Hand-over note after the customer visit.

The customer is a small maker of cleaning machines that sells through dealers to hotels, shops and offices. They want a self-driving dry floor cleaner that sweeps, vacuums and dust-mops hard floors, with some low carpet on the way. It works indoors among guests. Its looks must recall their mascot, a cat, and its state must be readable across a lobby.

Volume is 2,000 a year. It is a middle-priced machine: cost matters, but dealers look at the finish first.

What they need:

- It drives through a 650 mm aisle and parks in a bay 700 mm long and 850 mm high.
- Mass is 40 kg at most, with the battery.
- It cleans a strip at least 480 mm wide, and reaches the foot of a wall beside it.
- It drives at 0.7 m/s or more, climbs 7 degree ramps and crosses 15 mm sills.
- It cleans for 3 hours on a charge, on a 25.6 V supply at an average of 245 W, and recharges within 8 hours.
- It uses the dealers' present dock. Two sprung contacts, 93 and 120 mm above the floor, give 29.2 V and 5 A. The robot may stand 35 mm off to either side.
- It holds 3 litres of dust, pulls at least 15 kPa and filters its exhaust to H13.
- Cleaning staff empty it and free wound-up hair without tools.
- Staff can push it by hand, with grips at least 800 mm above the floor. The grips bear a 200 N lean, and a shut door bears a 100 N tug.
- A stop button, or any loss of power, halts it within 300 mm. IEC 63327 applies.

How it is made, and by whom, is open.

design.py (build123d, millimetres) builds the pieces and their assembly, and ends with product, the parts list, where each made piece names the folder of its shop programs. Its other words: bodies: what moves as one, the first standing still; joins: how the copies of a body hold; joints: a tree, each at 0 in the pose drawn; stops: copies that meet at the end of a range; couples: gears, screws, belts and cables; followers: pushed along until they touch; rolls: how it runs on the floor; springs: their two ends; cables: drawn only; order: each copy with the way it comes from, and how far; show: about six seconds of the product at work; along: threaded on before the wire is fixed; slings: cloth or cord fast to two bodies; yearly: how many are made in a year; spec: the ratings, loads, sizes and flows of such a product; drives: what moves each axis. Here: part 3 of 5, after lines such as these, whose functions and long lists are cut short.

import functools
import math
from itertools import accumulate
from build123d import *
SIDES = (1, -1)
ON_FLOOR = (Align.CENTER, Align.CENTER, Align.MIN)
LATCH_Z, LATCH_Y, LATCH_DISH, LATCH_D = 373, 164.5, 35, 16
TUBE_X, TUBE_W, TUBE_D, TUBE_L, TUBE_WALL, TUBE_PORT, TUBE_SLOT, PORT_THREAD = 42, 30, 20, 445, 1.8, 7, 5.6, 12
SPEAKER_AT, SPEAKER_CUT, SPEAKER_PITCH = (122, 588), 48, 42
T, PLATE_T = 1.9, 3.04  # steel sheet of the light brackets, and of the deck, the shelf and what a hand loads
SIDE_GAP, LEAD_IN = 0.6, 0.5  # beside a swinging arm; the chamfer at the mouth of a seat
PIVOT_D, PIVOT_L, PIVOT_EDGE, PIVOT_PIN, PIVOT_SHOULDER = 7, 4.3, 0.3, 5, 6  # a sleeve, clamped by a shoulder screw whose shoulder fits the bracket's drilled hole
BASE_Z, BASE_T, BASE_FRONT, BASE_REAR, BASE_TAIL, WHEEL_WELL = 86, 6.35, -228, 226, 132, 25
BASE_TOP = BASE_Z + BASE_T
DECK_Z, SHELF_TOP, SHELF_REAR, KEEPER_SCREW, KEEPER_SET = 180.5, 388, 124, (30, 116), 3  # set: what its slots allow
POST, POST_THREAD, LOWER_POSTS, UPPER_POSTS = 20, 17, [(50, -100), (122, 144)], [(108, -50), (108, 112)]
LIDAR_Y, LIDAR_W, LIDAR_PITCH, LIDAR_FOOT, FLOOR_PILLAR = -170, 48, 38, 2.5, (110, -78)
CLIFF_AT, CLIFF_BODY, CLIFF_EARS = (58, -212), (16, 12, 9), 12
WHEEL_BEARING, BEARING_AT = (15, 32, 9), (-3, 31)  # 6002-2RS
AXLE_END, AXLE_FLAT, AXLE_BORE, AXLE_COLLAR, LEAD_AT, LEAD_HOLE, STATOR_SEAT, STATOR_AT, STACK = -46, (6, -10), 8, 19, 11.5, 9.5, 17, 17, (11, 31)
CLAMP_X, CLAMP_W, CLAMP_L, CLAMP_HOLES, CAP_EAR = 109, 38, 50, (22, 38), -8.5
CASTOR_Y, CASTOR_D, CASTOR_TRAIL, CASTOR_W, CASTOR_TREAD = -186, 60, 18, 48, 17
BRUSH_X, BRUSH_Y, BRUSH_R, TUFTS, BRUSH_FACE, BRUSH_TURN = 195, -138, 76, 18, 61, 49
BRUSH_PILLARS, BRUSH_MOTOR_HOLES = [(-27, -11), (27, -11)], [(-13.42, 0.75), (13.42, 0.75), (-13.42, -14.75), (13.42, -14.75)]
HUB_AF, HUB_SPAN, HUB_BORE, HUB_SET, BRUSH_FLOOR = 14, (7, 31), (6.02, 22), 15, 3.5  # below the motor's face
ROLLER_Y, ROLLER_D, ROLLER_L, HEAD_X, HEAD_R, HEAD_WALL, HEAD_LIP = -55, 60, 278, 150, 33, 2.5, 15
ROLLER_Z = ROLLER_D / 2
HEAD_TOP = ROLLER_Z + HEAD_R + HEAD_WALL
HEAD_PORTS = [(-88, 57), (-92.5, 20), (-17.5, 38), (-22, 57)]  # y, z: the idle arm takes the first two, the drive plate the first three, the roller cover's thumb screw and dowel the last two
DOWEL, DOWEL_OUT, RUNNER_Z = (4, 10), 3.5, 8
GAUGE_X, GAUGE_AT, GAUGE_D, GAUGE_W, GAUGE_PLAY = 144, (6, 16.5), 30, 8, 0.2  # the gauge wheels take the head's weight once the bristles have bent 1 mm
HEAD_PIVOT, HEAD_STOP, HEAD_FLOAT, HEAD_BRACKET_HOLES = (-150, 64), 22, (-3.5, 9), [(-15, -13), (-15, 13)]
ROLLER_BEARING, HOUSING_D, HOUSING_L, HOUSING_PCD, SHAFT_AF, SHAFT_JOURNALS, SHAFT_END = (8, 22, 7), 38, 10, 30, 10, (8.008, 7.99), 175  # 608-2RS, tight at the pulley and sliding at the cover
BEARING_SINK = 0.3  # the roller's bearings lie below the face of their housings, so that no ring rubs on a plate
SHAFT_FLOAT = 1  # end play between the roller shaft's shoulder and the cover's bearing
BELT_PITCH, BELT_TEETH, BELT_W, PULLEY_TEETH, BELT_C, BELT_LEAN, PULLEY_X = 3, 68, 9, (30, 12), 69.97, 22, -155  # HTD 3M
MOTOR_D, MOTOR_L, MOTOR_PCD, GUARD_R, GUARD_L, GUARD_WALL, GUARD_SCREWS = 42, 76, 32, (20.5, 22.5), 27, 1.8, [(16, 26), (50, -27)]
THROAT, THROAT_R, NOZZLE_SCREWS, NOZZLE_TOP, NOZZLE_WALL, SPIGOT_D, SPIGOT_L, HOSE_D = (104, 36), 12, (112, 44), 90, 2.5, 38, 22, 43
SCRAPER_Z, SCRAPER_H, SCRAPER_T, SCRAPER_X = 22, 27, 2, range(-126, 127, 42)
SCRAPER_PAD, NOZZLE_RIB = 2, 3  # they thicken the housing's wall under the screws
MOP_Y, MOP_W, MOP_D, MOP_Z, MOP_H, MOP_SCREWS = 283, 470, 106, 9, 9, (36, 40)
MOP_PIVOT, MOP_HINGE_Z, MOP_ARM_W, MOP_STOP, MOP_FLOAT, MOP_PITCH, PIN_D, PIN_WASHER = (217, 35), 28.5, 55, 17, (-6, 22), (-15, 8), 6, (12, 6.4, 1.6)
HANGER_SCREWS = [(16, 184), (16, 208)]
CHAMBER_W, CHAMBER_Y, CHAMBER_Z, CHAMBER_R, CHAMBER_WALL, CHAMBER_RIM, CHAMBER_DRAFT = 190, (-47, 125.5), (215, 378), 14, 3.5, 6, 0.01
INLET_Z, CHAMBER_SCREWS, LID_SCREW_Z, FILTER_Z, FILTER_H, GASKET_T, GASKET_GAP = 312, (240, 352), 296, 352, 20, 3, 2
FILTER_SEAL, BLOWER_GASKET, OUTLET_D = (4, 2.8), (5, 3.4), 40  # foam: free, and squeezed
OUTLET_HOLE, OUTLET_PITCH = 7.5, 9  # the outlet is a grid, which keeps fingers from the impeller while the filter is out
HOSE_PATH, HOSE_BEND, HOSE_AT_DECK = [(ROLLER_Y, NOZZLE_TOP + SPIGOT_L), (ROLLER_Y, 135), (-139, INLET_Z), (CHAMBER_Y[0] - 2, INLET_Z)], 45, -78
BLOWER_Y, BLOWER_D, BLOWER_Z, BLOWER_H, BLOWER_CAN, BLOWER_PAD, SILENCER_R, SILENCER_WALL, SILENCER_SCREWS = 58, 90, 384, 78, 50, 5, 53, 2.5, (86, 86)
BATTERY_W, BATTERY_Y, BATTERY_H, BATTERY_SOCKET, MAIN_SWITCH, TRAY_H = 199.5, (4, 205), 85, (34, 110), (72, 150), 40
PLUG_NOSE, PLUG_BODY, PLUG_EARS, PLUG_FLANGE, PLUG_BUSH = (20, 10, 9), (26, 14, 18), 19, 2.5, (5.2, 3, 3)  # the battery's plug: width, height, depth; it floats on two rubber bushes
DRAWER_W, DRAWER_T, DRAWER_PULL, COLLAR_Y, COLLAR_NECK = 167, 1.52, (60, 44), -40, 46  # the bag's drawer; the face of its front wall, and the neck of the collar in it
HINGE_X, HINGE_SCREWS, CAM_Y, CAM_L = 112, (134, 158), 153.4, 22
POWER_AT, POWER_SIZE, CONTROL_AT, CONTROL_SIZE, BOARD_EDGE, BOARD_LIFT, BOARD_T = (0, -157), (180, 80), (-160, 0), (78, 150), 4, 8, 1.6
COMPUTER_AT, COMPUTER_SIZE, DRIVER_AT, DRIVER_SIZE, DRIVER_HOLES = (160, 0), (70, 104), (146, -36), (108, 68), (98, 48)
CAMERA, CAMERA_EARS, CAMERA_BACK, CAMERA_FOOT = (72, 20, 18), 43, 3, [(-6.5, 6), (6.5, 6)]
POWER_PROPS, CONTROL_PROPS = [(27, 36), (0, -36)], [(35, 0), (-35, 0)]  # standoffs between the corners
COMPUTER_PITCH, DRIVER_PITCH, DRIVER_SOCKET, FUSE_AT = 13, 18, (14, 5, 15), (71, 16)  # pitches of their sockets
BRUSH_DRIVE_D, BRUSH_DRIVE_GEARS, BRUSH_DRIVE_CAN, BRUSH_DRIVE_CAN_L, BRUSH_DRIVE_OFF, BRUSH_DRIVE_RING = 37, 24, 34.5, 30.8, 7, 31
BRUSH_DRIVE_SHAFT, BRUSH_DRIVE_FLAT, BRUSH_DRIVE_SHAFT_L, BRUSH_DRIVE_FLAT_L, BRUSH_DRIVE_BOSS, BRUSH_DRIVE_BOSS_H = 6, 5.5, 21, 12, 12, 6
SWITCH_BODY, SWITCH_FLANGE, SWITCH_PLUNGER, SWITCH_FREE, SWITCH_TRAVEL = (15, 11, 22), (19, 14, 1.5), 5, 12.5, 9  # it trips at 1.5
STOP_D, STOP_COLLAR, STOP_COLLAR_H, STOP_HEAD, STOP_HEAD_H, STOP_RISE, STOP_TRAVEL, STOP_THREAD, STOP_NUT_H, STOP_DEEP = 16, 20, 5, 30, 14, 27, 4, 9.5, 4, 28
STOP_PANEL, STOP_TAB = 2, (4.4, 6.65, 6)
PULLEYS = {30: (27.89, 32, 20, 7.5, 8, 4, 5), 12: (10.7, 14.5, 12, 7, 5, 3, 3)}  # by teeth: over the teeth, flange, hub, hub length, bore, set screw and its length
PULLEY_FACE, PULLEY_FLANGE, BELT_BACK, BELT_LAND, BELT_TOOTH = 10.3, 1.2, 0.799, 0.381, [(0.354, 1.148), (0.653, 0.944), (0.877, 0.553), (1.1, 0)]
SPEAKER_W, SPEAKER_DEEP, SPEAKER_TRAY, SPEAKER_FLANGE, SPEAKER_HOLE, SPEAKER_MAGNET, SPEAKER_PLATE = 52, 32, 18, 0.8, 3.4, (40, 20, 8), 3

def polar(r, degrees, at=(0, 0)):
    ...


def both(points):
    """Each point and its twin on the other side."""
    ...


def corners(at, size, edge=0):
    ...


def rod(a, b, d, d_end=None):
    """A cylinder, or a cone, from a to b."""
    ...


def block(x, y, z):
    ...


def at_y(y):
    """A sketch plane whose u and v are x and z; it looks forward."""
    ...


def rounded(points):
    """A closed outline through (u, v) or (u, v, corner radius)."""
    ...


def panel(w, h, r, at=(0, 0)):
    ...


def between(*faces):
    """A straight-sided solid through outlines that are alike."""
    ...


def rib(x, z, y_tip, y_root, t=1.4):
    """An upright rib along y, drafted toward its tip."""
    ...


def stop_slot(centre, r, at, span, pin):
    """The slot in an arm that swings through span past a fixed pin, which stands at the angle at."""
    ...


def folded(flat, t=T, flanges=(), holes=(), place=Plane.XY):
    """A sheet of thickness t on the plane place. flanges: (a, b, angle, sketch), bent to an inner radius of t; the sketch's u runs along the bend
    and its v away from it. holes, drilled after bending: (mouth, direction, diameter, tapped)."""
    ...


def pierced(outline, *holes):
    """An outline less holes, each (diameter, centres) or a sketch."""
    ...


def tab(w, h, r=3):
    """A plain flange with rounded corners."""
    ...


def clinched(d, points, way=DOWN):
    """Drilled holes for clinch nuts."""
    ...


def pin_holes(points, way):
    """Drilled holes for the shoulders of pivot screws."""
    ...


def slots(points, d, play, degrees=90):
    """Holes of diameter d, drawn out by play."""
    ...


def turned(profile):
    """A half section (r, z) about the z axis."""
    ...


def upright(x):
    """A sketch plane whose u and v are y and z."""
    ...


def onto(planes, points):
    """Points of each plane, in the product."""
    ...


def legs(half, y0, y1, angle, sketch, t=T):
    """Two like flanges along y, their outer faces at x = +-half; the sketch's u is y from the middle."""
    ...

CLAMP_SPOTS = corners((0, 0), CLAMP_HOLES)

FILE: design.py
def cap_section():
    r, y, top = WHEEL_BEARING[0] / 2 - 0.02, CLAMP_L / 2, AXLE_FLAT[0] - 0.5
    with BuildSketch() as section:
        add(rounded([(-y, top, 1), (-y, CAP_EAR, 1), (-13, CAP_EAR, 2), (-7, CAP_EAR - 6, 4), (7, CAP_EAR - 6, 4), (13, CAP_EAR, 2), (y, CAP_EAR, 1), (y, top, 1)]))
        with Locations((0, 10)):
            SlotCenterToCenter(20, 2 * r, rotation=90, mode=Mode.SUBTRACT)
    return section.sketch


def make_axle_cap():
    with BuildPart() as cap:
        extrude(upright(-CLAMP_W / 2) * cap_section(), CLAMP_W)
        with Locations(*CLAMP_SPOTS):
            Hole(2.75)
    return cap.part


# ================================================================ Side brushes; z points down from the gear motor's face, y outward
def flat_brush_plate():
    outline = rounded([(-33, -17, 4), (-14, -24, 8), (14, -24, 8), (33, -17, 4), (33, -6, 4), (7, 15.5, 6), (-7, 15.5, 6), (-33, -6, 4)])
    return dict(flat=pierced(outline, (BRUSH_DRIVE_BOSS + 0.2, [(0, 0)]), (3.2, BRUSH_MOTOR_HOLES + BRUSH_PILLARS)), t=T)


def make_brush_plate():
    return folded(**flat_brush_plate())


def hexagon(across_flats):
    with BuildSketch() as outline:
        RegularPolygon(across_flats / 2, 6, major_radius=False)
    return outline.sketch


def make_brush_hub():
    z0, z1 = HUB_SPAN
    with BuildPart() as hub:
        extrude(Plane.XY.offset(z0) * hexagon(HUB_AF), z1 - z0)
        add([rod((0, 0, z0), (0, 0, HUB_BORE[1]), HUB_BORE[0]), rod((0, 0, z0), (0, 0, z1), 4), rod((0, 0, HUB_SET), (0, HUB_AF, HUB_SET), 4)], mode=Mode.SUBTRACT)
    return hub.part


def make_side_brush():
    top, seat = HUB_SPAN[1] - 11, HUB_SPAN[1] + BRUSH_FLOOR
    with BuildPart() as tuft:
        add([rod((15, 0.35 * k, top + 7), (*polar(BRUSH_R - 1 - abs(k) / 2, 1.35 * k), BRUSH_FACE - 1.8), 2.4, 3.4) for k in (-3, -1, 1, 3)])
    with BuildPart() as brush:
        with BuildSketch(Plane.XZ):
            add(rounded([(2.25, top), (15, top), (19, top + 5, 2), (19, top + 12, 2), (8, seat), (2.25, seat)]))
        revolve()
        with PolarLocations(0, TUFTS):
            add(tuft.part)
        extrude(Plane.XY.offset(top) * hexagon(HUB_AF + 0.2), HUB_SPAN[1] - top, mode=Mode.SUBTRACT)
    return brush.part


# ================================================================ Roller head; it floats on two arms
ROLLER_AT = ROLLER_Y, ROLLER_Z
MOTOR_AT = polar(BELT_C, 90 - BELT_LEAN, ROLLER_AT)
HEAD_PINS = [HEAD_PIVOT, polar(HEAD_STOP, 0, HEAD_PIVOT)]
HEAD_BACK = ROLLER_Y + HEAD_R + HEAD_WALL
SCRAPER_Y = HEAD_BACK + SCRAPER_PAD
HOUSING_SPOTS = [polar(HOUSING_PCD / 2, a, ROLLER_AT) for a in (90, 210, 330)]
MOTOR_SPOTS = [polar(MOTOR_PCD / 2, a - BELT_LEAN, MOTOR_AT) for a in range(45, 360, 90)]
NOZZLE_SPOTS = corners((0, ROLLER_Y), NOZZLE_SCREWS)
BELT_PLANE = Plane((-HEAD_X - T, *ROLLER_AT), (0, *polar(1, 90 - BELT_LEAN)), (-1, 0, 0))  # on the drive plate: x toward the motor, z outward
GUARD_SPOTS = [(u, -v) for u, v in GUARD_SCREWS]
TAPPED_PORTS = [(s, p) for s in SIDES for p in HEAD_PORTS[:3]]
DOWEL_BORE, DOWEL_DRILL = (DOWEL[0] - 0.02, DOWEL[1] - DOWEL_OUT + 0.5), (3.8, 8.7)  # diameter and depth
COVER_SEAM = [(-80, HEAD_TOP), (-80, 52), (-87, 42), (-87, 14)]  # the idle arm ends here, clear of the roller
COVER_REAR = [(-10, 44, 6), (-10, 30, 6), (-22, 12, 6)]


def housing_section():
    outer = HEAD_R + HEAD_WALL
    with BuildSketch() as section:
        add(rounded([(ROLLER_Y - outer, HEAD_LIP), (HEAD_BACK, HEAD_LIP), (HEAD_BACK, HEAD_TOP, 8), (ROLLER_Y - outer, HEAD_TOP, 8)]))
        add(panel(2 * HEAD_R, 4 * HEAD_R, 8 - HEAD_WALL, (ROLLER_Y, ROLLER_Z - HEAD_R)), mode=Mode.SUBTRACT)
        add([panel(6, NOZZLE_RIB + HEAD_WALL - 1, 1, (ROLLER_Y + s * NOZZLE_SCREWS[1] / 2, HEAD_TOP - (NOZZLE_RIB + HEAD_WALL + 1) / 2)) for s in SIDES])
        add(rounded([(HEAD_BACK, HEAD_LIP), (SCRAPER_Y, HEAD_LIP), (SCRAPER_Y, SCRAPER_H), (HEAD_BACK, SCRAPER_H + SCRAPER_PAD)]))
        with Locations(*HEAD_PORTS):
            Circle(3.8)
            Circle(1.65, mode=Mode.SUBTRACT)
    return section.sketch


def make_roller_housing():
    with BuildPart() as housing:
        extrude(upright(-HEAD_X) * housing_section(), 2 * HEAD_X)
        extrude(Plane.XY.offset(HEAD_TOP) * panel(*THROAT, THROAT_R, (0, ROLLER_Y)), -HEAD_WALL, mode=Mode.SUBTRACT)
        add([rod((s * HEAD_X, *p), (s * (HEAD_X - PORT_THREAD), *p), 4) for s, p in TAPPED_PORTS], mode=Mode.SUBTRACT)
        add([rod((HEAD_X, *HEAD_PORTS[3]), (HEAD_X - depth, *HEAD_PORTS[3]), d) for d, depth in (DOWEL_BORE, DOWEL_DRILL)], mode=Mode.SUBTRACT)
        add([rod((*p, HEAD_TOP), (*p, HEAD_TOP - HEAD_WALL - NOZZLE_RIB), 3) for p in NOZZLE_SPOTS], mode=Mode.SUBTRACT)
        add([rod((x, SCRAPER_Y, SCRAPER_Z), (x, HEAD_BACK - HEAD_WALL, SCRAPER_Z), 3) for x in SCRAPER_X], mode=Mode.SUBTRACT)
    return housing.part


def head_arm(rear, *holes):
    """rear: its outline behind the housing's front wall, from the top round to the bottom. The arc slot stops the float."""
    y, z = HEAD_PIVOT
    outline = rounded([(y - 9, z - 9, 8), (y - 9, z + 9, 8), (-104, z + 9, 20), (-90, HEAD_TOP, 10), *rear, (-99, 16.5, 4), (-99, 44, 12), (y + HEAD_STOP, z - 13, 10)])
    return pierced(outline, stop_slot(HEAD_PIVOT, HEAD_STOP, 0, HEAD_FLOAT, PIVOT_D), (PIVOT_D + 0.2, [HEAD_PIVOT]), *holes)


def flat_idle_arm():
    return dict(flat=head_arm([(*p, 2) for p in COVER_SEAM], (4.5, HEAD_PORTS[:2])), place=upright(HEAD_X))


def make_idle_arm():
    return folded(**flat_idle_arm())


def flat_roller_cover():
    """Behind the left hatch it comes off with its bearing, on one thumb screw and a dowel, and the roller slides off its shaft"""
    outline = rounded([(-15, HEAD_TOP, 6), *COVER_REAR, *((y + SIDE_GAP, z, 2) for y, z in COVER_SEAM[::-1])])
    return dict(flat=pierced(outline, (4.3, HEAD_PORTS[2:3]), (3.4, HOUSING_SPOTS)), place=upright(HEAD_X), holes=[((HEAD_X, *HEAD_PORTS[3]), (1, 0, 0), DOWEL[0] + 0.1, False)])


def make_roller_cover():
    return folded(**flat_roller_cover())


def flat_drive_plate():
    """The motor slides in its slots to tighten the belt. Its lower edge is a runner that meets a sill before the belt guard does"""
    y, z = MOTOR_AT
    flat = head_arm([(-66, HEAD_TOP + 1, 6), (y - 20, z + 23, 18), (y + 23, z + 23, 20), (y + 23, 54, 10), *COVER_REAR, (-42, RUNNER_Z, 20), (-66, RUNNER_Z, 20), (-80, 12)],
                    (4.5, HEAD_PORTS[:3]), (3.4, HOUSING_SPOTS), (16, [ROLLER_AT]),
                    *(slots(spots, d, 1.4, 90 - BELT_LEAN) for spots, d in ((MOTOR_SPOTS, 3.4), ([MOTOR_AT], 16.4))))
    return dict(flat=flat, place=upright(-HEAD_X - T), holes=clinched(3, onto([BELT_PLANE], GUARD_SPOTS), (1, 0, 0)))


def make_drive_plate():
    return folded(**flat_drive_plate())


def flat_head_bracket():
    x, y, v = -2 * T, HEAD_STOP / 2 + 10, BASE_Z - HEAD_PIVOT[1] - 2 * T
    top = pierced(rounded([(x, -y), (x, y), (-23, y, 3), (-23, -y, 3)]), (4.5, HEAD_BRACKET_HOLES))
    return dict(flat=top, place=Plane.XY.offset(-T), flanges=[((x, -y), (x, y), -90, tab(2 * y, v + 8, 6))],
                holes=pin_holes([(0, s * HEAD_STOP / 2, HEAD_PIVOT[1] - BASE_Z) for s in SIDES], (-1, 0, 0)))


def make_head_bracket():
    return folded(**flat_head_bracket())


def make_pivot_sleeve():
    with BuildPart() as sleeve:
        Cylinder(PIVOT_D / 2, PIVOT_L, align=ON_FLOOR)
        chamfer(sleeve.edges().group_by(Axis.Z)[-1], PIVOT_EDGE)
        Hole(PIVOT_PIN / 2)
    return sleeve.part


def make_gauge_wheel():
    """z = 0 is the face of its ear; the screw's head lies in its dish"""
    r, bore, z = GAUGE_D / 2, PIVOT_D / 2 + 0.1, GAUGE_PLAY
    with BuildPart() as wheel:
        with BuildSketch(Plane.XZ):
            add(rounded([(bore, z), (r, z), (r - 0.15, z + GAUGE_W, 1.5), (r - 3, z + GAUGE_W), (r - 3.1, z + 3, 1), (6.1, z + 3), (6, PIVOT_L - z), (bore + 0.04, PIVOT_L - z)]))
        revolve()
    return wheel.part


def housing_profile():
    """z runs inward from the side plate; the lip keeps hair from the bearing."""
    r, seat, w = HOUSING_D / 2, ROLLER_BEARING[1] / 2 - 0.005, ROLLER_BEARING[2] + BEARING_SINK
    return [(seat + 0.4, 0), (r, 0), (r, HOUSING_L - 0.5), (r - 0.5, HOUSING_L), (8, HOUSING_L), (8, w), (seat, w), (seat, 0.4)]


def make_bearing_housing():
    with BuildPart() as housing:
        with BuildSketch(Plane.XZ):
            add(rounded(housing_profile()))
        revolve()
        with PolarLocations(HOUSING_PCD / 2, 3, 90):
            Hole(1.5)
    return housing.part


ROLLER_BEARING_X = HEAD_X - BEARING_SINK - ROLLER_BEARING[2]
SHAFT_SHOULDERS, SHAFT_ENDS = (ROLLER_BEARING_X, SHAFT_FLOAT - ROLLER_BEARING_X), (SHAFT_END, 1 - HEAD_X)


def make_roller_shaft():
    """Hexagon bar with turned ends, along z; the pulley sits on the long one"""
    with BuildPart() as shaft:
        extrude(Plane.XY.offset(SHAFT_SHOULDERS[1]) * hexagon(SHAFT_AF), SHAFT_SHOULDERS[0] - SHAFT_SHOULDERS[1])
        add([rod((0, 0, 0), (0, 0, z), d) for z, d in zip(SHAFT_ENDS, SHAFT_JOURNALS)])
        chamfer(shaft.edges().group_by(Axis.Z)[0] + shaft.edges().group_by(Axis.Z)[-1], 0.5)
    return shaft.part


def make_roller():
    """Eight rows of tufts in a shallow V, on a core whose hexagon bore grips the shaft lightly over its last 10 mm. At the cover's end it has two hollows to pull it by."""
    with BuildSketch() as rows:
        with PolarLocations(ROLLER_D / 2 - 7.7, 8):
            Trapezoid(5.5, 15, 84, rotation=90)
    with BuildPart() as roller:
        Cylinder(ROLLER_D / 2 - 12, ROLLER_L)
        add([between(face, Pos(0, 0, s * ROLLER_L / 2) * Rot(0, 0, 16) * face) for face in rows.faces() for s in SIDES])
        extrude(hexagon(SHAFT_AF - 0.06), ROLLER_L, both=True, mode=Mode.SUBTRACT)
        extrude(Plane.XY.offset(10 - ROLLER_L / 2) * hexagon(SHAFT_AF + 0.2), ROLLER_L, mode=Mode.SUBTRACT)
        with Locations((0, 0, -ROLLER_L / 2)), PolarLocations(12, 2):
            Box(8, 14, 24, mode=Mode.SUBTRACT)
    return roller.part


def scraper_holes():
    return 3.4, [(x, SCRAPER_Z) for x in SCRAPER_X]


def flat_scraper():
    return dict(flat=pierced(panel(2 * HEAD_X - 1, SCRAPER_H - 0.2, 1, (0, SCRAPER_H / 2 + 0.1)), scraper_holes()), t=SCRAPER_T, place=at_y(SCRAPER_Y + SCRAPER_T))


def make_scraper():
    return folded(**flat_scraper())


def flat_scraper_strip():
    """Its ends fold back and carry the gauge wheels."""
    face, half = SCRAPER_Y + SCRAPER_T + T, 5
    u, v = GAUGE_AT[1] - SCRAPER_Z, GAUGE_AT[0] - face - T
    ear = rounded([(-half, 0), (half, 0), (half, v, 4), (u + 3, v + 7, 5), (u - 6.5, v + 7, 5), (u - 6.5, v - 5, 5), (-half, 5, 3)])
    return dict(flat=pierced(Pos(0, SCRAPER_Z) * Rectangle(2 * GAUGE_X - 4 * T, 2 * half), scraper_holes()), place=at_y(face), flanges=legs(GAUGE_X, SCRAPER_Z - half, SCRAPER_Z + half, -90, ear),
                holes=[h for s in SIDES for h in pin_holes([(s * GAUGE_X, *GAUGE_AT)], (-s, 0, 0))])


def make_scraper_strip():
    return folded(**flat_scraper_strip())


def nozzle_body(inset):
    grow, d = NOZZLE_WALL - inset, SPIGOT_D - 1.6 * inset
    rows = [(HEAD_TOP, THROAT[0] + 3.6 * grow, THROAT[1] + 1.6 * grow, THROAT_R + grow), (NOZZLE_TOP - 1.2 * inset, d + 1, d + 0.6, d / 2)]
    spigot = rod((0, ROLLER_Y, HEAD_TOP), (0, ROLLER_Y, NOZZLE_TOP + SPIGOT_L), d + 0.6, d - 0.5)
    return between(*[Plane.XY.offset(z) * panel(w, h, r, (0, ROLLER_Y)) for z, w, h, r in rows]).fuse(spigot)


def make_nozzle():
    with BuildPart() as nozzle:
        extrude(Plane.XY.offset(HEAD_TOP) * panel(NOZZLE_SCREWS[0] + 10, NOZZLE_SCREWS[1] + 10, 5, (0, ROLLER_Y)), NOZZLE_WALL)
        add(nozzle_body(0))
        add(nozzle_body(NOZZLE_WALL), mode=Mode.SUBTRACT)
        with Locations(*NOZZLE_SPOTS):
            Hole(1.7)
    return nozzle.part


def guard_body(inset):
    return between(*[Plane.XY.offset(z) * loop(*(r - inset - less for r in GUARD_R)) for z, less in ((0, 0), (GUARD_L - inset, 0.5))])


def make_belt_guard():
    with BuildPart() as guard:
        add(guard_body(0))
        with BuildSketch():
            with Locations(*[(u, v * 0.9) for u, v in GUARD_SPOTS]):
                SlotCenterToCenter(5.6, 8, rotation=90)
        extrude(amount=2.5)
        add(guard_body(GUARD_WALL), mode=Mode.SUBTRACT)
        with Locations(*GUARD_SPOTS):
            Hole(1.7)
    return guard.part


# ================================================================ Mop
MOP_HINGE = MOP_Y, MOP_HINGE_Z
MOP_PINS = [MOP_PIVOT, polar(MOP_STOP, 180, MOP_PIVOT), MOP_HINGE]
MOP_TOP, FORK_X = MOP_Z + MOP_H, MOP_ARM_W / 2 + PIN_WASHER[2] + SIDE_GAP + T
MOP_SPOTS = corners((0, MOP_Y), MOP_SCREWS)
PIN_GROOVE, PIN_L = (5, FORK_X + 0.5, 0.75), 2 * FORK_X + 6  # groove for DIN 6799: diameter, from the middle, width


def flat_mop_hanger():
    y0, y1 = HANGER_SCREWS[0][1] - 9, HANGER_SCREWS[1][1] + 9
    mid, v = (y0 + y1) / 2, BASE_Z - 2 * T - MOP_PIVOT[1]
    leg = rounded([(y0 - mid, 0), (y1 - mid, 0), (MOP_PIVOT[0] + 8 - mid, v - 10, 10), (MOP_PIVOT[0] + 8 - mid, v + 8, 7), (MOP_PINS[1][0] - 8 - mid, v + 8, 7)])
    top = pierced(Pos(0, mid) * Rectangle(2 * FORK_X - 4 * T, y1 - y0), (4.5, both(HANGER_SCREWS)))
    return dict(flat=top, place=Plane.XY.offset(BASE_Z - T), flanges=legs(FORK_X, y0, y1, -90, pierced(leg, (PIN_D + 0.2, [(y - mid, v) for y, _ in MOP_PINS[:2]]))))


def make_mop_hanger():
    return folded(**flat_mop_hanger())


def mop_arm_section():
    """An eye at each end. The stop pin lies in the arc slot; the two toes under the hinge limit the plate's pitch."""
    (y, z), toe = MOP_HINGE, 11
    fore, aft = (z + 0.08 - (z - MOP_TOP - T - toe * s) / c for pitch in MOP_PITCH for c, s in [polar(1, abs(pitch))])
    with BuildSketch() as section:
        add(rounded([(MOP_PIVOT[0] - MOP_STOP, MOP_PIVOT[1] - 3), (MOP_PIVOT[0] + 26, MOP_PIVOT[1] - 1.5, 30), (y - 6, z - 1), (y - 4, fore + 3, 1), (y - toe, fore + 2.5), (y - toe, fore), (y + toe, aft),
                     (y + toe, aft + 2.5), (y + 5, z - 1), (y, z + 4), (MOP_PIVOT[0] + 27, MOP_PIVOT[1] + 3, 30), (MOP_PIVOT[0] - MOP_STOP, MOP_PIVOT[1] + 3)]))
        add(stop_slot(MOP_PIVOT, MOP_STOP, 180, MOP_FLOAT, PIN_D + 6))
        with Locations(MOP_PIVOT, MOP_HINGE):
            Circle(PIN_D / 2 + 3)
            Circle(PIN_D / 2 + 0.1, mode=Mode.SUBTRACT)
        add(stop_slot(MOP_PIVOT, MOP_STOP, 180, MOP_FLOAT, PIN_D), mode=Mode.SUBTRACT)
    return section.sketch


def make_mop_arm():
    with BuildPart() as arm:
        extrude(upright(-MOP_ARM_W / 2) * mop_arm_section(), MOP_ARM_W)
    return arm.part


def flat_mop_clevis():
    half, v = MOP_SCREWS[1] / 2 + 7, MOP_HINGE_Z - MOP_TOP - 2 * T
    cheek = pierced(rounded([(-half, 0), (half, 0), (half, 4, 2), (6, v + 7, 6), (-6, v + 7, 6), (-half, 4, 2)]), (PIN_D + 0.2, [(0, v)]))
    floor = pierced(Pos(0, MOP_Y) * Rectangle(2 * FORK_X - 4 * T, 2 * half), (4.5, MOP_SPOTS))
    return dict(flat=floor, place=Plane.XY.offset(MOP_TOP), flanges=legs(FORK_X, MOP_Y - half, MOP_Y + half, 90, cheek))


def make_mop_clevis():
    return folded(**flat_mop_clevis())


def mop_section():
    """Hollow, with grooves along its back and a web under each row of screws."""
    half, web, wall = MOP_D / 2, MOP_SCREWS[1] / 2, 1.6
    grooves = [p for u in (42, 31, -31, -42) for p in ((u + 1, MOP_TOP), (u, MOP_TOP - 0.5), (u - 1, MOP_TOP))]
    with BuildSketch() as section:
        with Locations((MOP_Y, 0)):
            add(rounded([(-half, MOP_Z, 1), (half, MOP_Z, 1), (half, MOP_TOP, 3), *grooves, (-half, MOP_TOP, 3)]))
            for a, b in ((wall - half, -web - 3), (3 - web, web - 3), (web + 3, half - wall)):
                add(panel(b - a, MOP_H - 2 * wall - 0.4, 1.4, ((a + b) / 2, MOP_Z + MOP_H / 2 - 0.2)), mode=Mode.SUBTRACT)
    return section.sketch


def make_mop_plate():
    with BuildPart() as plate:
        extrude(upright(-MOP_W / 2) * mop_section(), MOP_W)
        with Locations(*MOP_SPOTS):
            Hole(2)
    return plate.part


def make_mop_cloth():
    """Microfibre with a fringe, on self-adhesive hook tape."""
    with BuildPart() as cloth:
        extrude(panel(MOP_W + 16, MOP_D + 8, 7, (0, MOP_Y)), MOP_Z + 3)
        fillet(cloth.edges().group_by(Axis.Z)[0] + cloth.edges().group_by(Axis.Z)[-1], 3)
        with Locations(*[(s * (MOP_W / 2 + 5), MOP_Y + y, MOP_Z + 3) for s in SIDES for y in range(-48, 49, 8)]):
            Sphere(4.4)
        add(block((-MOP_W / 2, MOP_W / 2), (MOP_Y - MOP_D / 2, MOP_Y + MOP_D / 2), (MOP_Z, MOP_TOP)), mode=Mode.SUBTRACT)
    return cloth.part


def pin_profile():
    (d, at, w), r, end = PIN_GROOVE, PIN_D / 2, PIN_L / 2
    return [(r, at), (d / 2, at), (d / 2, at + w), (r, at + w), (r, end - 0.5), (r - 0.5, end)]


def make_mop_pin():
    half = [*pin_profile(), (0, PIN_L / 2)]
    with BuildPart() as pin:
        with BuildSketch(Plane.XZ):
            add(rounded(half + [(r, -z) for r, z in half[::-1]]))
        revolve()
    return pin.part


# ================================================================ Air path: nozzle, hose, bag, filter, blower, silencer, grille
CHAMBER_H, CHAMBER_MID = CHAMBER_Z[1] - CHAMBER_Z[0], sum(CHAMBER_Z) / 2
LID_Y = CHAMBER_Y[1] + GASKET_GAP
POST_X = UPPER_POSTS[1][0]
OUTLET_SPOTS = [polar(j * OUTLET_PITCH, 60, (i * OUTLET_PITCH, BLOWER_Y)) for i in range(-2, 3) for j in range(-2, 3) if abs(i + j) < 3]


def chamber_outline(grow):
    return panel(CHAMBER_W + 2 * grow, CHAMBER_H + 2 * grow, CHAMBER_R + grow, (0, CHAMBER_MID))


def chamber_body(inset, rear=CHAMBER_Y[1]):
    front = CHAMBER_Y[0] + inset
    return between(at_y(front) * chamber_outline(-inset - CHAMBER_DRAFT * (rear - front)), at_y(rear) * chamber_outline(-inset))


def make_dust_chamber():
    front, rear = CHAMBER_Y
    ribs = [rib(x, (CHAMBER_Z[0], CHAMBER_Z[0] + 9), rear - 4, front + 1) for x in (-54, -18, 18, 54)]  # they stiffen the walls and keep the bag off them
    ribs += [rib(-z, (s * (CHAMBER_W / 2 - 4) - 5, s * (CHAMBER_W / 2 - 4) + 5), rear - 4, front + 1).rotate(Axis.Y, 90) for s in SIDES for z in (250, 284, 318, FILTER_Z - 2.4)]
    with BuildPart() as chamber:
        add(chamber_body(0))
        extrude(at_y(rear) * panel(2 * POST_X + 16, CHAMBER_H + 2 * CHAMBER_RIM, 12, (0, CHAMBER_MID)), CHAMBER_WALL)
        add(chamber_body(CHAMBER_WALL), mode=Mode.SUBTRACT)
        add(chamber_body(CHAMBER_WALL / 2) & Compound(ribs))
        add([rod((0, front + 1, INLET_Z), (0, front + reach, INLET_Z), SPIGOT_D + 0.2, SPIGOT_D - 0.3) for reach in (-SPIGOT_L, 16)])
        add(rod((0, front + 16, INLET_Z), (0, front + 18, INLET_Z), SPIGOT_D - 0.3, SPIGOT_D - 2.2))  # it leads the bag's collar on
        add(rod((0, front - SPIGOT_L, INLET_Z), (0, front + 18, INLET_Z), SPIGOT_D - 5.4, SPIGOT_D - 4.6), mode=Mode.SUBTRACT)
        add([rod((x, rear - 4, z), (x, rear, z), 4.5) for x, z in both([(POST_X, z) for z in (*CHAMBER_SCREWS, LID_SCREW_Z)])], mode=Mode.SUBTRACT)
        add([rod((*at, CHAMBER_Z[1] - 6), (*at, CHAMBER_Z[1]), OUTLET_HOLE) for at in OUTLET_SPOTS], mode=Mode.SUBTRACT)
    return chamber.part


def make_chamber_lid():
    """Suction draws it onto its gasket; two collars stop it there."""
    ears, back = both([(POST_X, LID_SCREW_Z)]), LID_Y + CHAMBER_WALL
    with BuildPart() as lid:
        with BuildSketch(at_y(back)):
            add(chamber_outline(CHAMBER_RIM))
            add(panel(2 * POST_X + 16, 20, 8, (0, LID_SCREW_Z)))
        extrude(amount=CHAMBER_WALL)
        add([rod((x, CHAMBER_Y[1], z), (x, LID_Y, z), 8) for x, z in ears])
        add([rib(x, (CHAMBER_Z[0] + 8, CHAMBER_Z[1] - 8), back + 9, back - 1, 1.8) for x in range(-80, 81, 40)])
        add([rib(-z, (-82, 82), back + 8.5, back - 1, 1.8).rotate(Axis.Y, 90) for z in range(CHAMBER_Z[0] + 12, CHAMBER_Z[1], 46)])
        add([rod((x, CHAMBER_Y[1], z), (x, back, z), 4.5) for x, z in ears], mode=Mode.SUBTRACT)
    return lid.part


def flat_lid_gasket():
    return dict(flat=pierced(chamber_outline(CHAMBER_RIM - 0.5), chamber_outline(0.5 - CHAMBER_WALL)), t=GASKET_T, place=at_y(LID_Y))


def make_lid_gasket():
    return folded(**flat_lid_gasket())


DRAWER_PLANE = Plane((0, CHAMBER_Y[1] - 4, CHAMBER_Z[0] + 9), (1, 0, 0), (0, CHAMBER_DRAFT, 1))  # on the ribs of the chamber's floor


def flat_bag_drawer():
    """The bag's collar drops into its fork, outside the robot. It slides on the chamber's ribs, pushes the collar onto the inlet and draws it off; the lid keeps it home."""
    t, half, (pull, high) = DRAWER_T, DRAWER_W / 2, DRAWER_PULL
    front, rear = (y - DRAWER_PLANE.origin.Y for y in (COLLAR_Y + 2 * t, LID_Y - 0.3 - 2 * t))
    v = INLET_Z - DRAWER_PLANE.from_local_coords((0, front, 2 * t)).Z
    fork = pierced(tab(DRAWER_W, v + 24, 8), slots([(0, v + 30)], COLLAR_NECK + 0.4, 60))
    floor = rounded([(-half, front), (half, front), (half, rear - 12, 6), (pull / 2, rear - 4), (pull / 2, rear), (-pull / 2, rear), (-pull / 2, rear - 4), (-half, rear - 12, 6)])
    return dict(flat=floor, t=t, place=DRAWER_PLANE, flanges=[((-half, front), (half, front), 89.5, fork), ((pull / 2, rear), (-pull / 2, rear), 90.5, pierced(tab(pull, high, 12), (22, [(0, high - 17)])))])


def make_bag_drawer():
    return folded(**flat_bag_drawer())


def make_dust_bag():
    """3.5 litres of nonwoven, with a grooved collar whose rubber lip grips the inlet. Its flap is left off"""
    front, (z0, z1) = COLLAR_Y + DRAWER_T + 0.3, (CHAMBER_Z[0] + 12.3, FILTER_Z - 2)

    def pillow(inset):
        box = block((inset - 84, 84 - inset), (front + inset, CHAMBER_Y[1] - inset), (z0 + inset, z1 - inset))
        return box.fillet(10 - inset, box.edges())

    with BuildPart() as bag:
        add(pillow(0))
        add(pillow(1), mode=Mode.SUBTRACT)
        add([rod((0, y0, INLET_Z), (0, y1, INLET_Z), d) for y0, y1, d in ((COLLAR_Y - 2.3, COLLAR_Y - 0.3, 56), (COLLAR_Y - 0.3, front, COLLAR_NECK), (front, front + 2, 56))])
        add(rod((0, COLLAR_Y - 3, INLET_Z), (0, front + 2, INLET_Z), SPIGOT_D), mode=Mode.SUBTRACT)
    return bag.part


FILTER_Y, FILTER_WINDOW = (CHAMBER_Y[0] + CHAMBER_WALL + 0.3, LID_Y - 0.5), 72  # window: its half width


def roof(y):
    """The height of the chamber's ceiling."""
    return CHAMBER_Z[1] - CHAMBER_WALL - CHAMBER_DRAFT * (CHAMBER_Y[1] - y)


def filter_window():
    return block((-FILTER_WINDOW, FILTER_WINDOW), (FILTER_Y[0] + 7, FILTER_Y[1] - 9), CHAMBER_Z)

def make_filter():
    """A pleated H13 cassette. It is a wedge, which the chamber's top ribs press up against the roof as it slides home."""
    (y0, y1), half = FILTER_Y, CHAMBER_W / 2 - CHAMBER_WALL - 2.5
    ends = [at_y(y) * rounded([(-half, low), (half, low), (half, top, 8), (-half, top, 8)])
            for y in FILTER_Y for low, top in [(FILTER_Z - CHAMBER_DRAFT * (y - y0), roof(y) - FILTER_SEAL[1])]]
    folds = [((FILTER_WINDOW + 2) * (k / 20 - 1), FILTER_Z + (1 if k % 2 else FILTER_H - 8)) for k in range(41)]
    with BuildPart() as cassette:
        add(between(*ends))
        add(filter_window(), mode=Mode.SUBTRACT)
        extrude(at_y(y1 - 1) * rounded(folds + [(x, z + 2.5) for x, z in folds[::-1]]), y1 - y0 - 2)
    return cassette.part


def make_filter_seal():
    """The foam strip on the cassette's frame; suction presses it harder."""
    (free, squeezed), (y0, y1) = FILTER_SEAL, FILTER_Y
    with BuildPart() as seal:
        add(between(*[at_y(y) * rounded([(s * x, roof(y) - squeezed + up) for s, up in ((-1, 0), (1, 0), (1, free), (-1, free)) for x in [FILTER_WINDOW + 6]]) for y in (y0 + 1, y1 - 3)]))
        add(filter_window(), mode=Mode.SUBTRACT)
    return seal.part


def make_hose():
    """Wire-reinforced polyurethane."""
    with BuildPart() as hose:
        with BuildLine() as path:
            FilletPolyline([(0, *p) for p in HOSE_PATH], radius=HOSE_BEND)
        with BuildSketch(Plane.XY.offset(HOSE_PATH[0][1])):
            with Locations((0, ROLLER_Y)):
                Circle(HOSE_D / 2)
                Circle(SPIGOT_D / 2, mode=Mode.SUBTRACT)
        sweep(path=path.line)
    return hose.part


def make_hose_clip():
    with BuildPart() as clip:
        Cylinder(HOSE_D / 2 + 0.7, 9)
        add(rod((HOSE_D / 2 + 3, -9, 0), (HOSE_D / 2 + 3, 9, 0), 7))  # the worm
        Cylinder(HOSE_D / 2, 9, mode=Mode.SUBTRACT)
    return clip.part


def make_blower_case():
    """z from its inlet; the air leaves by the slots round the motor."""
    r, can = BLOWER_D / 2, BLOWER_CAN / 2
    with BuildPart() as case:
        with BuildSketch(Plane.XZ):
            add(rounded([(17, 0), (r, 0, 3), (r, 30, 3), (can, 34), (can, BLOWER_H, 2), (0, BLOWER_H), (0, 60), (4.05, 60), (4.05, 22), (can, 22), (can, 31), (r - 2, 28), (r - 2, 2), (17, 2)]))
        revolve()
        with Locations((0, 0, 31)), PolarLocations(34, 8):
            Box(11, 16, 8, mode=Mode.SUBTRACT)
    return case.part


def make_blower_impeller():
    with BuildPart() as impeller:
        with BuildSketch(Plane.XY.offset(3)):
            with PolarLocations(27, 9):
                Rectangle(30, 1, rotation=48)
        extrude(amount=12)
        add([rod((0, 0, 15), (0, 0, 16.5), 80), rod((0, 0, 10), (0, 0, 59.9), 8)])
    return impeller.part


SEAT_Z = round(roof(BLOWER_Y) + CHAMBER_WALL + BLOWER_GASKET[1], 1)


def flat_blower_gasket():
    return dict(flat=pierced(Circle(OUTLET_D / 2 + 11), (OUTLET_D + 4, [(0, 0)])), t=BLOWER_GASKET[0], place=Plane.XY.offset(SEAT_Z - BLOWER_GASKET[0] - BLOWER_Z))


def make_blower_gasket():
    return folded(**flat_blower_gasket())


def make_blower_seat():
    r, drop = BLOWER_D / 2, BLOWER_Z - SEAT_Z
    with BuildPart() as seat:
        with BuildSketch(Plane.XZ):
            add(rounded([(22, -drop), (r + 4.6, -drop, 1), (r + 4.9, 8), (r + 0.2, 8), (r, 0, 3), (22.2, 0)]))
        revolve()
    return seat.part


def make_blower_cap():
    r, top = BLOWER_CAN / 2, BLOWER_H + BLOWER_PAD
    with BuildPart() as cap:
        with BuildSketch(Plane.XZ):
            add(rounded([(14, top), (r + 4.8, top), (r + 5, BLOWER_H - 8), (r + 0.2, BLOWER_H - 8), (r, BLOWER_H, 2), (14.2, BLOWER_H)]))
        revolve()
    return cap.part


SILENCER_H = BLOWER_Z + BLOWER_H + BLOWER_PAD + SILENCER_WALL - SHELF_TOP


def silencer_body(inset):
    return rod((0, 0, 0), (0, 0, SILENCER_H - inset), 2 * (SILENCER_R - inset), 2 * (SILENCER_R - 1.5 - inset))


def silencer_mouth():
    return between(*[Plane.XY.offset(z) * panel(w, 40, 1, (0, SILENCER_R)) for z, w in ((0, 62), (SILENCER_H - 14, 58))])


def make_silencer():
    """It holds the blower in its rubbers and turns the air toward the grille."""
    roof, rim = SILENCER_H - SILENCER_WALL, BLOWER_CAN / 2 + 5
    with BuildPart() as hood:
        add(silencer_body(0))
        extrude(panel(SILENCER_SCREWS[0] + 14, SILENCER_SCREWS[1] + 14, 7), SILENCER_WALL)
        add([silencer_body(SILENCER_WALL), silencer_mouth()], mode=Mode.SUBTRACT)
        add(turned([(rim, roof + 1), (rim + 0.2, roof - 6), (rim + 1.6, roof - 6), (rim + 1.8, roof + 1)]))
        with Locations(*corners((0, 0), SILENCER_SCREWS)):
            Hole(2.25)
        Hole(8)  # the blower's lead
    return hood.part


# ================================================================ Bought units
def ring(outer, inner, z0, z1):
    return rod((0, 0, z0), (0, 0, z1), outer) - rod((0, 0, z0), (0, 0, z1), inner)


def make_brush_motor():
    end = -BRUSH_DRIVE_GEARS - BRUSH_DRIVE_CAN_L
    with BuildPart() as motor:
        add([rod((0, -BRUSH_DRIVE_OFF, 0), (0, -BRUSH_DRIVE_OFF, z), d) for z, d in ((-BRUSH_DRIVE_GEARS, BRUSH_DRIVE_D), (end, BRUSH_DRIVE_CAN), (end - 2.5, 10))])
        Cylinder(BRUSH_DRIVE_BOSS / 2, BRUSH_DRIVE_BOSS_H, align=ON_FLOOR)
        Cylinder(BRUSH_DRIVE_SHAFT / 2 + 0.03, 2 * BRUSH_DRIVE_BOSS_H, mode=Mode.SUBTRACT)
        with Locations((0, -BRUSH_DRIVE_OFF, 0)), PolarLocations(BRUSH_DRIVE_RING / 2, 6, 30):
            Cylinder(1.5, 6, mode=Mode.SUBTRACT)
        with Locations(*both([(11, -BRUSH_DRIVE_OFF, end - 3)])):
            Box(0.5, 3, 6)  # terminals
    return motor.part


def make_brush_motor_shaft():
    with BuildPart() as shaft:
        add(rod((0, 0, 0.1 - BRUSH_DRIVE_BOSS_H), (0, 0, BRUSH_DRIVE_SHAFT_L), BRUSH_DRIVE_SHAFT))
        chamfer(shaft.edges().group_by(Axis.Z)[-1], 0.5)
        add(block((-3, 3), (BRUSH_DRIVE_FLAT - BRUSH_DRIVE_SHAFT / 2, 4), (BRUSH_DRIVE_SHAFT_L - BRUSH_DRIVE_FLAT_L, BRUSH_DRIVE_SHAFT_L)), mode=Mode.SUBTRACT)
    return shaft.part


def make_roller_motor():
    """Brushless, with its driver in the rear cap; its face is z = 0."""
    with BuildPart() as motor:
        with BuildSketch(Plane.XZ):
            r = MOTOR_D / 2
            add(rounded([(2.55, 1.8), (8, 1.8), (8, 0), (r, 0, 1), (r, 16 - MOTOR_L), (r - 1, 16 - MOTOR_L), (r - 1, -MOTOR_L, 2), (0, -MOTOR_L), (0, -20), (2.55, -20)]))
        revolve()
        with PolarLocations(MOTOR_PCD / 2, 4, 45):
            Cylinder(1.5, 12, mode=Mode.SUBTRACT)
    return motor.part


def make_roller_motor_shaft():
    with BuildPart() as shaft:
        add(rod((0, 0, -19.9), (0, 0, SHAFT_END - HEAD_X), 5))
        chamfer(shaft.edges().group_by(Axis.Z)[-1], 0.4)
    return shaft.part


def make_pulley(teeth):
    """z = 0 is the end of its hub."""
    over, flange, hub, hub_l, bore, screw, _ = PULLEYS[teeth]
    top = hub_l + PULLEY_FACE + 2 * PULLEY_FLANGE
    with BuildPart() as pulley:
        with BuildSketch(Plane.XY.offset(hub_l + PULLEY_FLANGE)):
            Circle(over / 2)
            with PolarLocations(over / 2, teeth):
                add(rounded([(0.3, 1), (-1.28, 0.92, 0.88), (-1.28, -0.92, 0.88), (0.3, -1)]), mode=Mode.SUBTRACT)
        extrude(amount=PULLEY_FACE)
        add([rod((0, 0, z0), (0, 0, z1), d) for z0, z1, d in ((0, hub_l, hub), (hub_l, hub_l + PULLEY_FLANGE, flange), (top - PULLEY_FLANGE, top, flange))])
        add([rod((0, 0, hub_l / 2), (*polar(hub, a), hub_l / 2), screw + 0.06) for a in (0, 90)], mode=Mode.SUBTRACT)
        Hole(bore / 2 + 0.006)
    return pulley.part


def make_pulley_screws(teeth):
    *_, hub_l, bore, screw, length = PULLEYS[teeth]
    ends = [Plane((*polar(bore / 2 + length, a), hub_l / 2), z_dir=(*polar(1, a), 0)) for a in (0, 90)]
    with BuildPart() as screws:
        with BuildSketch(*ends):
            Circle(screw / 2)
        extrude(amount=-length)
        with BuildSketch(*ends):
            add(hexagon(screw / 2))
        extrude(amount=-length / 2, mode=Mode.SUBTRACT)
    return screws.part


def belt_point(s, h):
    """The point s along the loop and h outside its pitch line."""
    r1, r2 = (n * BELT_PITCH / math.tau for n in PULLEY_TEETH)
    a = math.asin((r1 - r2) / BELT_C)
    run, wrap = BELT_C * math.cos(a), r2 * (math.pi - 2 * a)
    if s < run:
        return (r1 + h) * math.sin(a) + s * math.cos(a), (r1 + h) * math.cos(a) - s * math.sin(a)
    if s < run + wrap:
        return polar(r2 + h, math.degrees(math.pi / 2 - a - (s - run) / r2), (BELT_C, 0))
    if s < 2 * run + wrap:
        return BELT_C + (r2 + h) * math.sin(a) - (s - run - wrap) * math.cos(a), -(r2 + h) * math.cos(a) - (s - run - wrap) * math.sin(a)
    return polar(r1 + h, math.degrees(a - math.pi / 2 - (s - 2 * run - wrap) / r1))


def loop(r1, r2):
    """The outline round two circles, one on each pulley."""
    turn = math.degrees(math.acos((r1 - r2) / BELT_C))
    with BuildSketch() as outline:
        with BuildLine():
            large = ThreePointArc(polar(r1, turn), (-r1, 0), polar(r1, -turn))
            small = ThreePointArc(polar(r2, -turn, (BELT_C, 0)), (BELT_C + r2, 0), polar(r2, turn, (BELT_C, 0)))
            Line(large @ 1, small @ 0)
            Line(small @ 1, large @ 0)
        make_face()
    return outline.sketch.face()


def make_belt():
    tooth = [(s * u, -BELT_LAND - depth) for s in (-1, 1) for u, depth in BELT_TOOTH[::s]]
    inside = [belt_point((k + 0.5) * BELT_PITCH + u, h) for k in range(BELT_TEETH) for u, h in tooth]
    with BuildPart() as belt:
        extrude(Face(loop(*(n * BELT_PITCH / math.tau + BELT_BACK for n in PULLEY_TEETH)).outer_wire(), [Wire.make_polygon(inside)]), BELT_W / 2, both=True)
    return belt.part


def make_castor_stem():
    """z = 0 is the collar that seats under the base plate."""
    with BuildPart() as stem:
        add([rod((0, 0, 20), (0, 0, 0), 10), rod((0, 0, 0), (0, 0, -46), 8), rod((0, 0, -6), (0, 0, -15), 26)])
        extrude(hexagon(17), -6)
    return stem.part


CASTOR_AXLE = (0, CASTOR_TRAIL, CASTOR_D / 2 - BASE_Z)


def across(at, x0, x1, d):
    return rod((x0, *at[1:]), (x1, *at[1:]), d)


def make_castor_hood():
    gap = CASTOR_W / 2 - CASTOR_TREAD
    with BuildPart() as hood:
        add(across(CASTOR_AXLE, 0.5 - CASTOR_W / 2, CASTOR_W / 2 - 0.5, CASTOR_D + 6) & block((-40, 40), (-40, 70), (CASTOR_AXLE[2] + 8, 0)))
        add([rod((0, 0, -15.2), (0, 0, -50), 2 * gap + 3), across(CASTOR_AXLE, -gap, gap, 0.7 * CASTOR_D)])
        add([across(CASTOR_AXLE, s * gap, s * CASTOR_W, CASTOR_D + 2) for s in SIDES] + [rod((0, 0, 0), (0, 0, -46.2), 8.2)], mode=Mode.SUBTRACT)
        add(across(CASTOR_AXLE, 4 - CASTOR_W / 2, CASTOR_W / 2 - 4, 6))
    return hood.part


def make_castor_wheel():
    r, z0, z1 = CASTOR_D / 2, CASTOR_W / 2 - CASTOR_TREAD + 0.3, CASTOR_W / 2
    with BuildPart() as wheel:
        with BuildSketch(Plane.XZ):
            add(rounded([(3.1, z0), (r, z0, 5), (r, z1, 5), (r - 8, z1), (r - 9, z1 - 1.5), (8, z1 - 1.5), (7, z1), (0, z1), (0, z1 - 3.9), (3.1, z1 - 3.9)]))
        revolve()
    return wheel.part


def make_switch_case():
    """z = 0 is the face of the panel that it snaps into."""
    w, h, deep = SWITCH_BODY
    with BuildPart() as case:
        extrude(panel(w, h, 0.6), -deep)
        extrude(panel(*SWITCH_FLANGE[:2], 1), SWITCH_FLANGE[2])
        for s in SIDES:  # barbs
            extrude(at_y(0) * rounded([(s * w / 2, -PLATE_T), (s * (w / 2 + 0.6), -PLATE_T), (s * w / 2, -PLATE_T - 5)]), 3, both=True)
        extrude(Plane.XY.offset(SWITCH_FLANGE[2]) * panel(SWITCH_PLUNGER + 0.2, SWITCH_PLUNGER + 0.2, 0.5), -SWITCH_TRAVEL - 5.5, mode=Mode.SUBTRACT)
    return case.part


def make_switch_terminals():
    with BuildPart() as tabs:
        with Locations(*both([(2.5, 0, -SWITCH_BODY[2] - 3)])):
            Box(0.5, 2.8, 6)
    return tabs.part


def make_switch_plunger():
    with BuildPart() as plunger:
        extrude(Plane.XY.offset(-4) * panel(SWITCH_PLUNGER, SWITCH_PLUNGER, 0.5), SWITCH_FREE + 4)
        chamfer(plunger.edges().group_by(Axis.Z)[-1], 0.4)
    return plunger.part


def make_cliff_sensor():
    """z = 0 is its back, and it looks along +z."""
    w, d, high = CLIFF_BODY
    with BuildPart() as sensor:
        extrude(pierced(panel(2 * CLIFF_EARS + 8, d, 3), (3.2, both([(CLIFF_EARS, 0)]))), 2)
        extrude(panel(w, d, 1), high)
        with Locations(*both([(4, 0, high)])):
            Cylinder(2.5, 2, mode=Mode.SUBTRACT)
    return sensor.part


def make_stop_body():
    with BuildPart() as body:
        Cylinder(STOP_COLLAR / 2, STOP_COLLAR_H, align=ON_FLOOR)
        fillet(body.edges().group_by(Axis.Z)[-1], 1.2)
        add(rod((0, 0, 0), (0, 0, -STOP_THREAD), STOP_D))
        add(rod((0, 0, STOP_COLLAR_H), (0, 0, STOP_COLLAR_H - STOP_TRAVEL - 1), 13.4), mode=Mode.SUBTRACT)
    return body.part


def make_stop_head():
    with BuildPart() as head:
        with BuildSketch(Plane.XZ):
            low = STOP_RISE - STOP_HEAD_H
            add(rounded([(0, STOP_COLLAR_H - 0.8), (6.55, STOP_COLLAR_H - 0.8), (6.55, low), (STOP_HEAD / 2, low, 1.5), (STOP_HEAD / 2, STOP_RISE, 7), (0, STOP_RISE)]))
        revolve()
    return head.part


def make_stop_nut():
    with BuildPart() as nut:
        add(ring(STOP_COLLAR, STOP_D, -STOP_PANEL - STOP_NUT_H, -STOP_PANEL))
        with PolarLocations(STOP_COLLAR / 2, 12):
            Hole(1)
    return nut.part


def make_stop_contacts():
    with BuildPart() as contacts:
        extrude(Plane.XY.offset(-STOP_THREAD) * panel(STOP_COLLAR, STOP_COLLAR, 2), -6)
        with Locations(*both([(STOP_TAB[0], 0, -STOP_DEEP)])):
            Box(8.5, 17.8, STOP_DEEP - STOP_THREAD - 6, align=ON_FLOOR)
            with GridLocations(0, 2 * STOP_TAB[1], 1, 2):
                Box(2.8, 0.5, 2 * STOP_TAB[2])  # solder tabs
    return contacts.part


def make_speaker_frame():
    """z = 0 is the back of its flange, and the sound goes to +z."""
    (magnet, eye, thick), t = SPEAKER_MAGNET, SPEAKER_FLANGE
    a, b = SPEAKER_CUT / 2 - 1.5, min(magnet / 2 + 3, SPEAKER_CUT / 2 - 2)
    with BuildSketch() as rounds:
        Circle(SPEAKER_W / 2)
        with GridLocations(SPEAKER_PITCH, SPEAKER_PITCH, 2, 2):
            Circle(SPEAKER_HOLE)
    with BuildPart() as frame:
        add(turned([(0, -SPEAKER_TRAY), (b, -SPEAKER_TRAY), (a + 0.9, 0), (a + 0.9, t), (a, t), (b - 0.9, t - SPEAKER_TRAY), (0, t - SPEAKER_TRAY)]))
        with PolarLocations((a + b) / 2, 4), Locations((0, 0, -0.48 * SPEAKER_TRAY)):
            Box(12, 0.42 * SPEAKER_CUT, SPEAKER_TRAY / 2, mode=Mode.SUBTRACT)  # windows behind the cone
        with BuildSketch():
            make_hull(rounds.sketch.edges())
            Circle(a, mode=Mode.SUBTRACT)
            with GridLocations(SPEAKER_PITCH, SPEAKER_PITCH, 2, 2):
                Circle(SPEAKER_HOLE / 2, mode=Mode.SUBTRACT)
        extrude(amount=t)
        add([rod((0, 0, z), (0, 0, z - SPEAKER_PLATE), magnet - 2) for z in (-SPEAKER_TRAY, -SPEAKER_TRAY - SPEAKER_PLATE - thick)])
        add(rod((0, 0, -SPEAKER_TRAY), (0, 0, -SPEAKER_DEEP), eye - 4))  # the pole
    return frame.part


def make_speaker_magnet():
    (outer, eye, thick), top = SPEAKER_MAGNET, -SPEAKER_TRAY - SPEAKER_PLATE
    with BuildPart() as magnet:
        add(ring(outer, eye, top - thick, top))
        chamfer(magnet.edges().filter_by(GeomType.CIRCLE), 0.5)
    return magnet.part


def make_speaker_cone():
    a, c, low, roll, t = SPEAKER_CUT / 2 - 1.5, SPEAKER_MAGNET[1] / 2 - 1.4, 2.5 - SPEAKER_TRAY, 0.08 * SPEAKER_W, SPEAKER_FLANGE
    with BuildPart() as cone:
        with BuildSketch(Plane.XZ):  # edge, roll, cone and dust cap
            with BuildLine():
                for z in (t, t + 0.4):
                    Line((a + 1.5, z), (a - 0.5, z))
                    ThreePointArc((a - 0.5, z), (a - 0.5 - roll / 2, z + 0.35 * roll), (a - 0.5 - roll, z))
                    Line((a - 0.5 - roll, z), (c, low + z))
                    ThreePointArc((c, low + z), (c / 2, low + z + 0.26 * c), (0, low + z + 0.35 * c))
                Line((a + 1.5, t), (a + 1.5, t + 0.4))
                Line((0, low + 0.35 * c + t), (0, low + 0.35 * c + t + 0.4))
            make_face()
        revolve(axis=Axis.Z)
        with BuildSketch(Plane.XY.offset(t)):  # the card ring that holds the edge down
            Circle(SPEAKER_W / 2 - 0.5)
            Circle(a + 0.5, mode=Mode.SUBTRACT)
            with GridLocations(SPEAKER_PITCH, SPEAKER_PITCH, 2, 2):
                Circle(SPEAKER_HOLE, mode=Mode.SUBTRACT)
        extrude(amount=1.2)
    return cone.part


SPEAKER_TAG = (3, 0.8 - SPEAKER_CUT / 2, -SPEAKER_TRAY - 1.25)  # the tip of a solder tag


def make_speaker_terminals():
    (x, tip, z), root = SPEAKER_TAG, 0.9 - SPEAKER_MAGNET[0] / 2
    with BuildPart() as terminals:
        add(block((-5, 5), (root - 2.8, root), (-SPEAKER_TRAY - 1, -SPEAKER_TRAY)))
        add([block((s * x - 1.2, s * x + 1.2), (tip, root), (z - 0.25, z + 0.25)) for s in SIDES])
    return terminals.part


def make_camera():
    """Two lenses and a projector; its front is z = 0."""
    w, h, deep = CAMERA
    with BuildPart() as camera:
        extrude(panel(w, h, 4), -deep)
        extrude(Plane.XY.offset(-deep) * pierced(panel(2 * CAMERA_EARS + 9, 10, 4), (3.2, both([(CAMERA_EARS, 0)]))), 2)
        with Locations((-14, 0), (0, 0), (14, 0)):
            Cylinder(3.5, 2, mode=Mode.SUBTRACT)
    return camera.part


def make_lidar():
    """Its mirror turns inside the dark dome."""
    with BuildPart() as lidar:
        extrude(pierced(panel(LIDAR_W, LIDAR_W, 4), (3.2, corners((0, 0), (LIDAR_PITCH, LIDAR_PITCH)))), LIDAR_FOOT)
        with BuildSketch(Plane.XY.offset(LIDAR_FOOT)):
            RectangleRounded(LIDAR_W, LIDAR_W, 4)
            with GridLocations(LIDAR_W, LIDAR_W, 2, 2):
                RectangleRounded(18, 18, 4, mode=Mode.SUBTRACT)
        extrude(amount=4)
        add(turned([(0, 6), (20, 6), (20, 13), (18.5, 14), (18, 35, 2), (0, 35)]))
    return lidar.part


def make_battery():
    (y0, y1), x, (w, h, deep) = BATTERY_Y, BATTERY_W / 2, PLUG_NOSE
    with BuildPart() as battery:
        add(block((-x, x), (y0, y1), (BASE_TOP + T, BASE_TOP + T + BATTERY_H)))
        fillet(battery.edges().filter_by(Axis.Y), 5)
        add([block((-40, 40), (y1 - 14, y1), (152, 168)), Solid.extrude(at_y(y0) * panel(w + 0.6, h + 0.6, 1, BATTERY_SOCKET), (0, deep - T + 0.5, 0))], mode=Mode.SUBTRACT)  # its grip and its socket
        extrude(at_y(y1) * panel(20, 14, 1, MAIN_SWITCH), 3, mode=Mode.SUBTRACT)
        extrude(at_y(y1 - 0.5) * panel(14, 9, 1, MAIN_SWITCH), 2.5)
    return battery.part


def make_battery_plug():
    """The battery slides onto it. z = 0 is the face of its flange, and its nose points to -z."""
    with BuildPart() as plug:
        extrude(pierced(panel(2 * PLUG_EARS + 8, PLUG_BODY[1], 3), (PLUG_BUSH[0], both([(PLUG_EARS, 0)]))), PLUG_FLANGE)
        extrude(panel(*PLUG_BODY[:2], 2), PLUG_BODY[2])
        extrude(panel(*PLUG_NOSE[:2], 1.5), -PLUG_NOSE[2])
        chamfer(plug.edges().group_by(Axis.Z)[0], 1)
    return plug.part


def finned(size, z0, z1, pitch=8):
    """A heat sink."""
    w, d = size
    return block((-w / 2, w / 2), (-d / 2, d / 2), (z0, z1)).cut(*[block((x + 1 - w / 2, x + pitch - 1 - w / 2), (-d, d), (z1 - 8, z1)) for x in range(0, w - pitch + 1, pitch)])


def make_wheel_driver():
    with BuildPart() as driver:
        extrude(pierced(panel(*DRIVER_SIZE, 3), (4.5, corners((0, 0), DRIVER_HOLES))), 2)
        add(finned((DRIVER_HOLES[0] - 18, DRIVER_SIZE[1] - 12), 2, 32))
        with Locations((0, 3.5 - DRIVER_SIZE[1] / 2, 10)):
            Box(20, 5, 9)  # the supply's socket
        with Locations((0, DRIVER_SIZE[1] / 2 - 3.5, 0)), GridLocations(DRIVER_PITCH, 0, 5, 1):
            Box(*DRIVER_SOCKET, align=ON_FLOOR)  # upright sockets: phases for the brake relays, logic and stop, CAN, and the two motors
    return driver.part


def make_computer():
    w, d = COMPUTER_SIZE
    with BuildPart() as computer:
        extrude(pierced(panel(w, d, 3), (3.2, corners((0, 0), COMPUTER_SIZE, BOARD_EDGE))), BOARD_T)
        add(finned((w - 22, d - 40), BOARD_T, 20))
        with Locations((0, 0, BOARD_T)), GridLocations(COMPUTER_PITCH, d - 14, 4, 2):
            Box(11, 14, 8, align=ON_FLOOR)  # sockets
    return computer.part


def board(size, props, *holes):
    with BuildPart() as bare:
        extrude(pierced(panel(*size, 3), (3.2, corners((0, 0), size, BOARD_EDGE) + props), *holes), BOARD_T)
    return bare.part


def make_power_board():
    return board(POWER_SIZE, POWER_PROPS, (2.4, [FUSE_AT]))  # the peg of the fuse holder


def make_control_board():
    return board(CONTROL_SIZE, CONTROL_PROPS)


LATCH_REACH = LATCH_Y - CAM_Y - T  # from the door's face to the cam


def make_latch_body():
    """z = 0 is the door's face."""
    with BuildPart() as body:
        add(turned([(4.1, 2), (18, 2), (19, 3.5), (LATCH_DISH - 4, 3.5, 1.5), (LATCH_DISH - 3, 0), (LATCH_D / 2, 0), (LATCH_D / 2, 0.2 - LATCH_REACH), (4.1, 0.2 - LATCH_REACH)]))
    return body.part


def make_latch_knob():
    with BuildPart() as knob:
        add(turned([(0, -LATCH_REACH), (4, -LATCH_REACH), (4, 2.2), (16, 2.2), (15.5, 6, 1.5), (0, 6)]))
        extrude(Plane.XY.offset(6) * panel(7, 28, 3), 6)
        extrude(Plane.XY.offset(-LATCH_REACH) * panel(6, 6, 0.5), 0.1 - T)
        add(rod((0, 0, -LATCH_REACH - T), (0, 0, -2), 4), mode=Mode.SUBTRACT)
    return knob.part
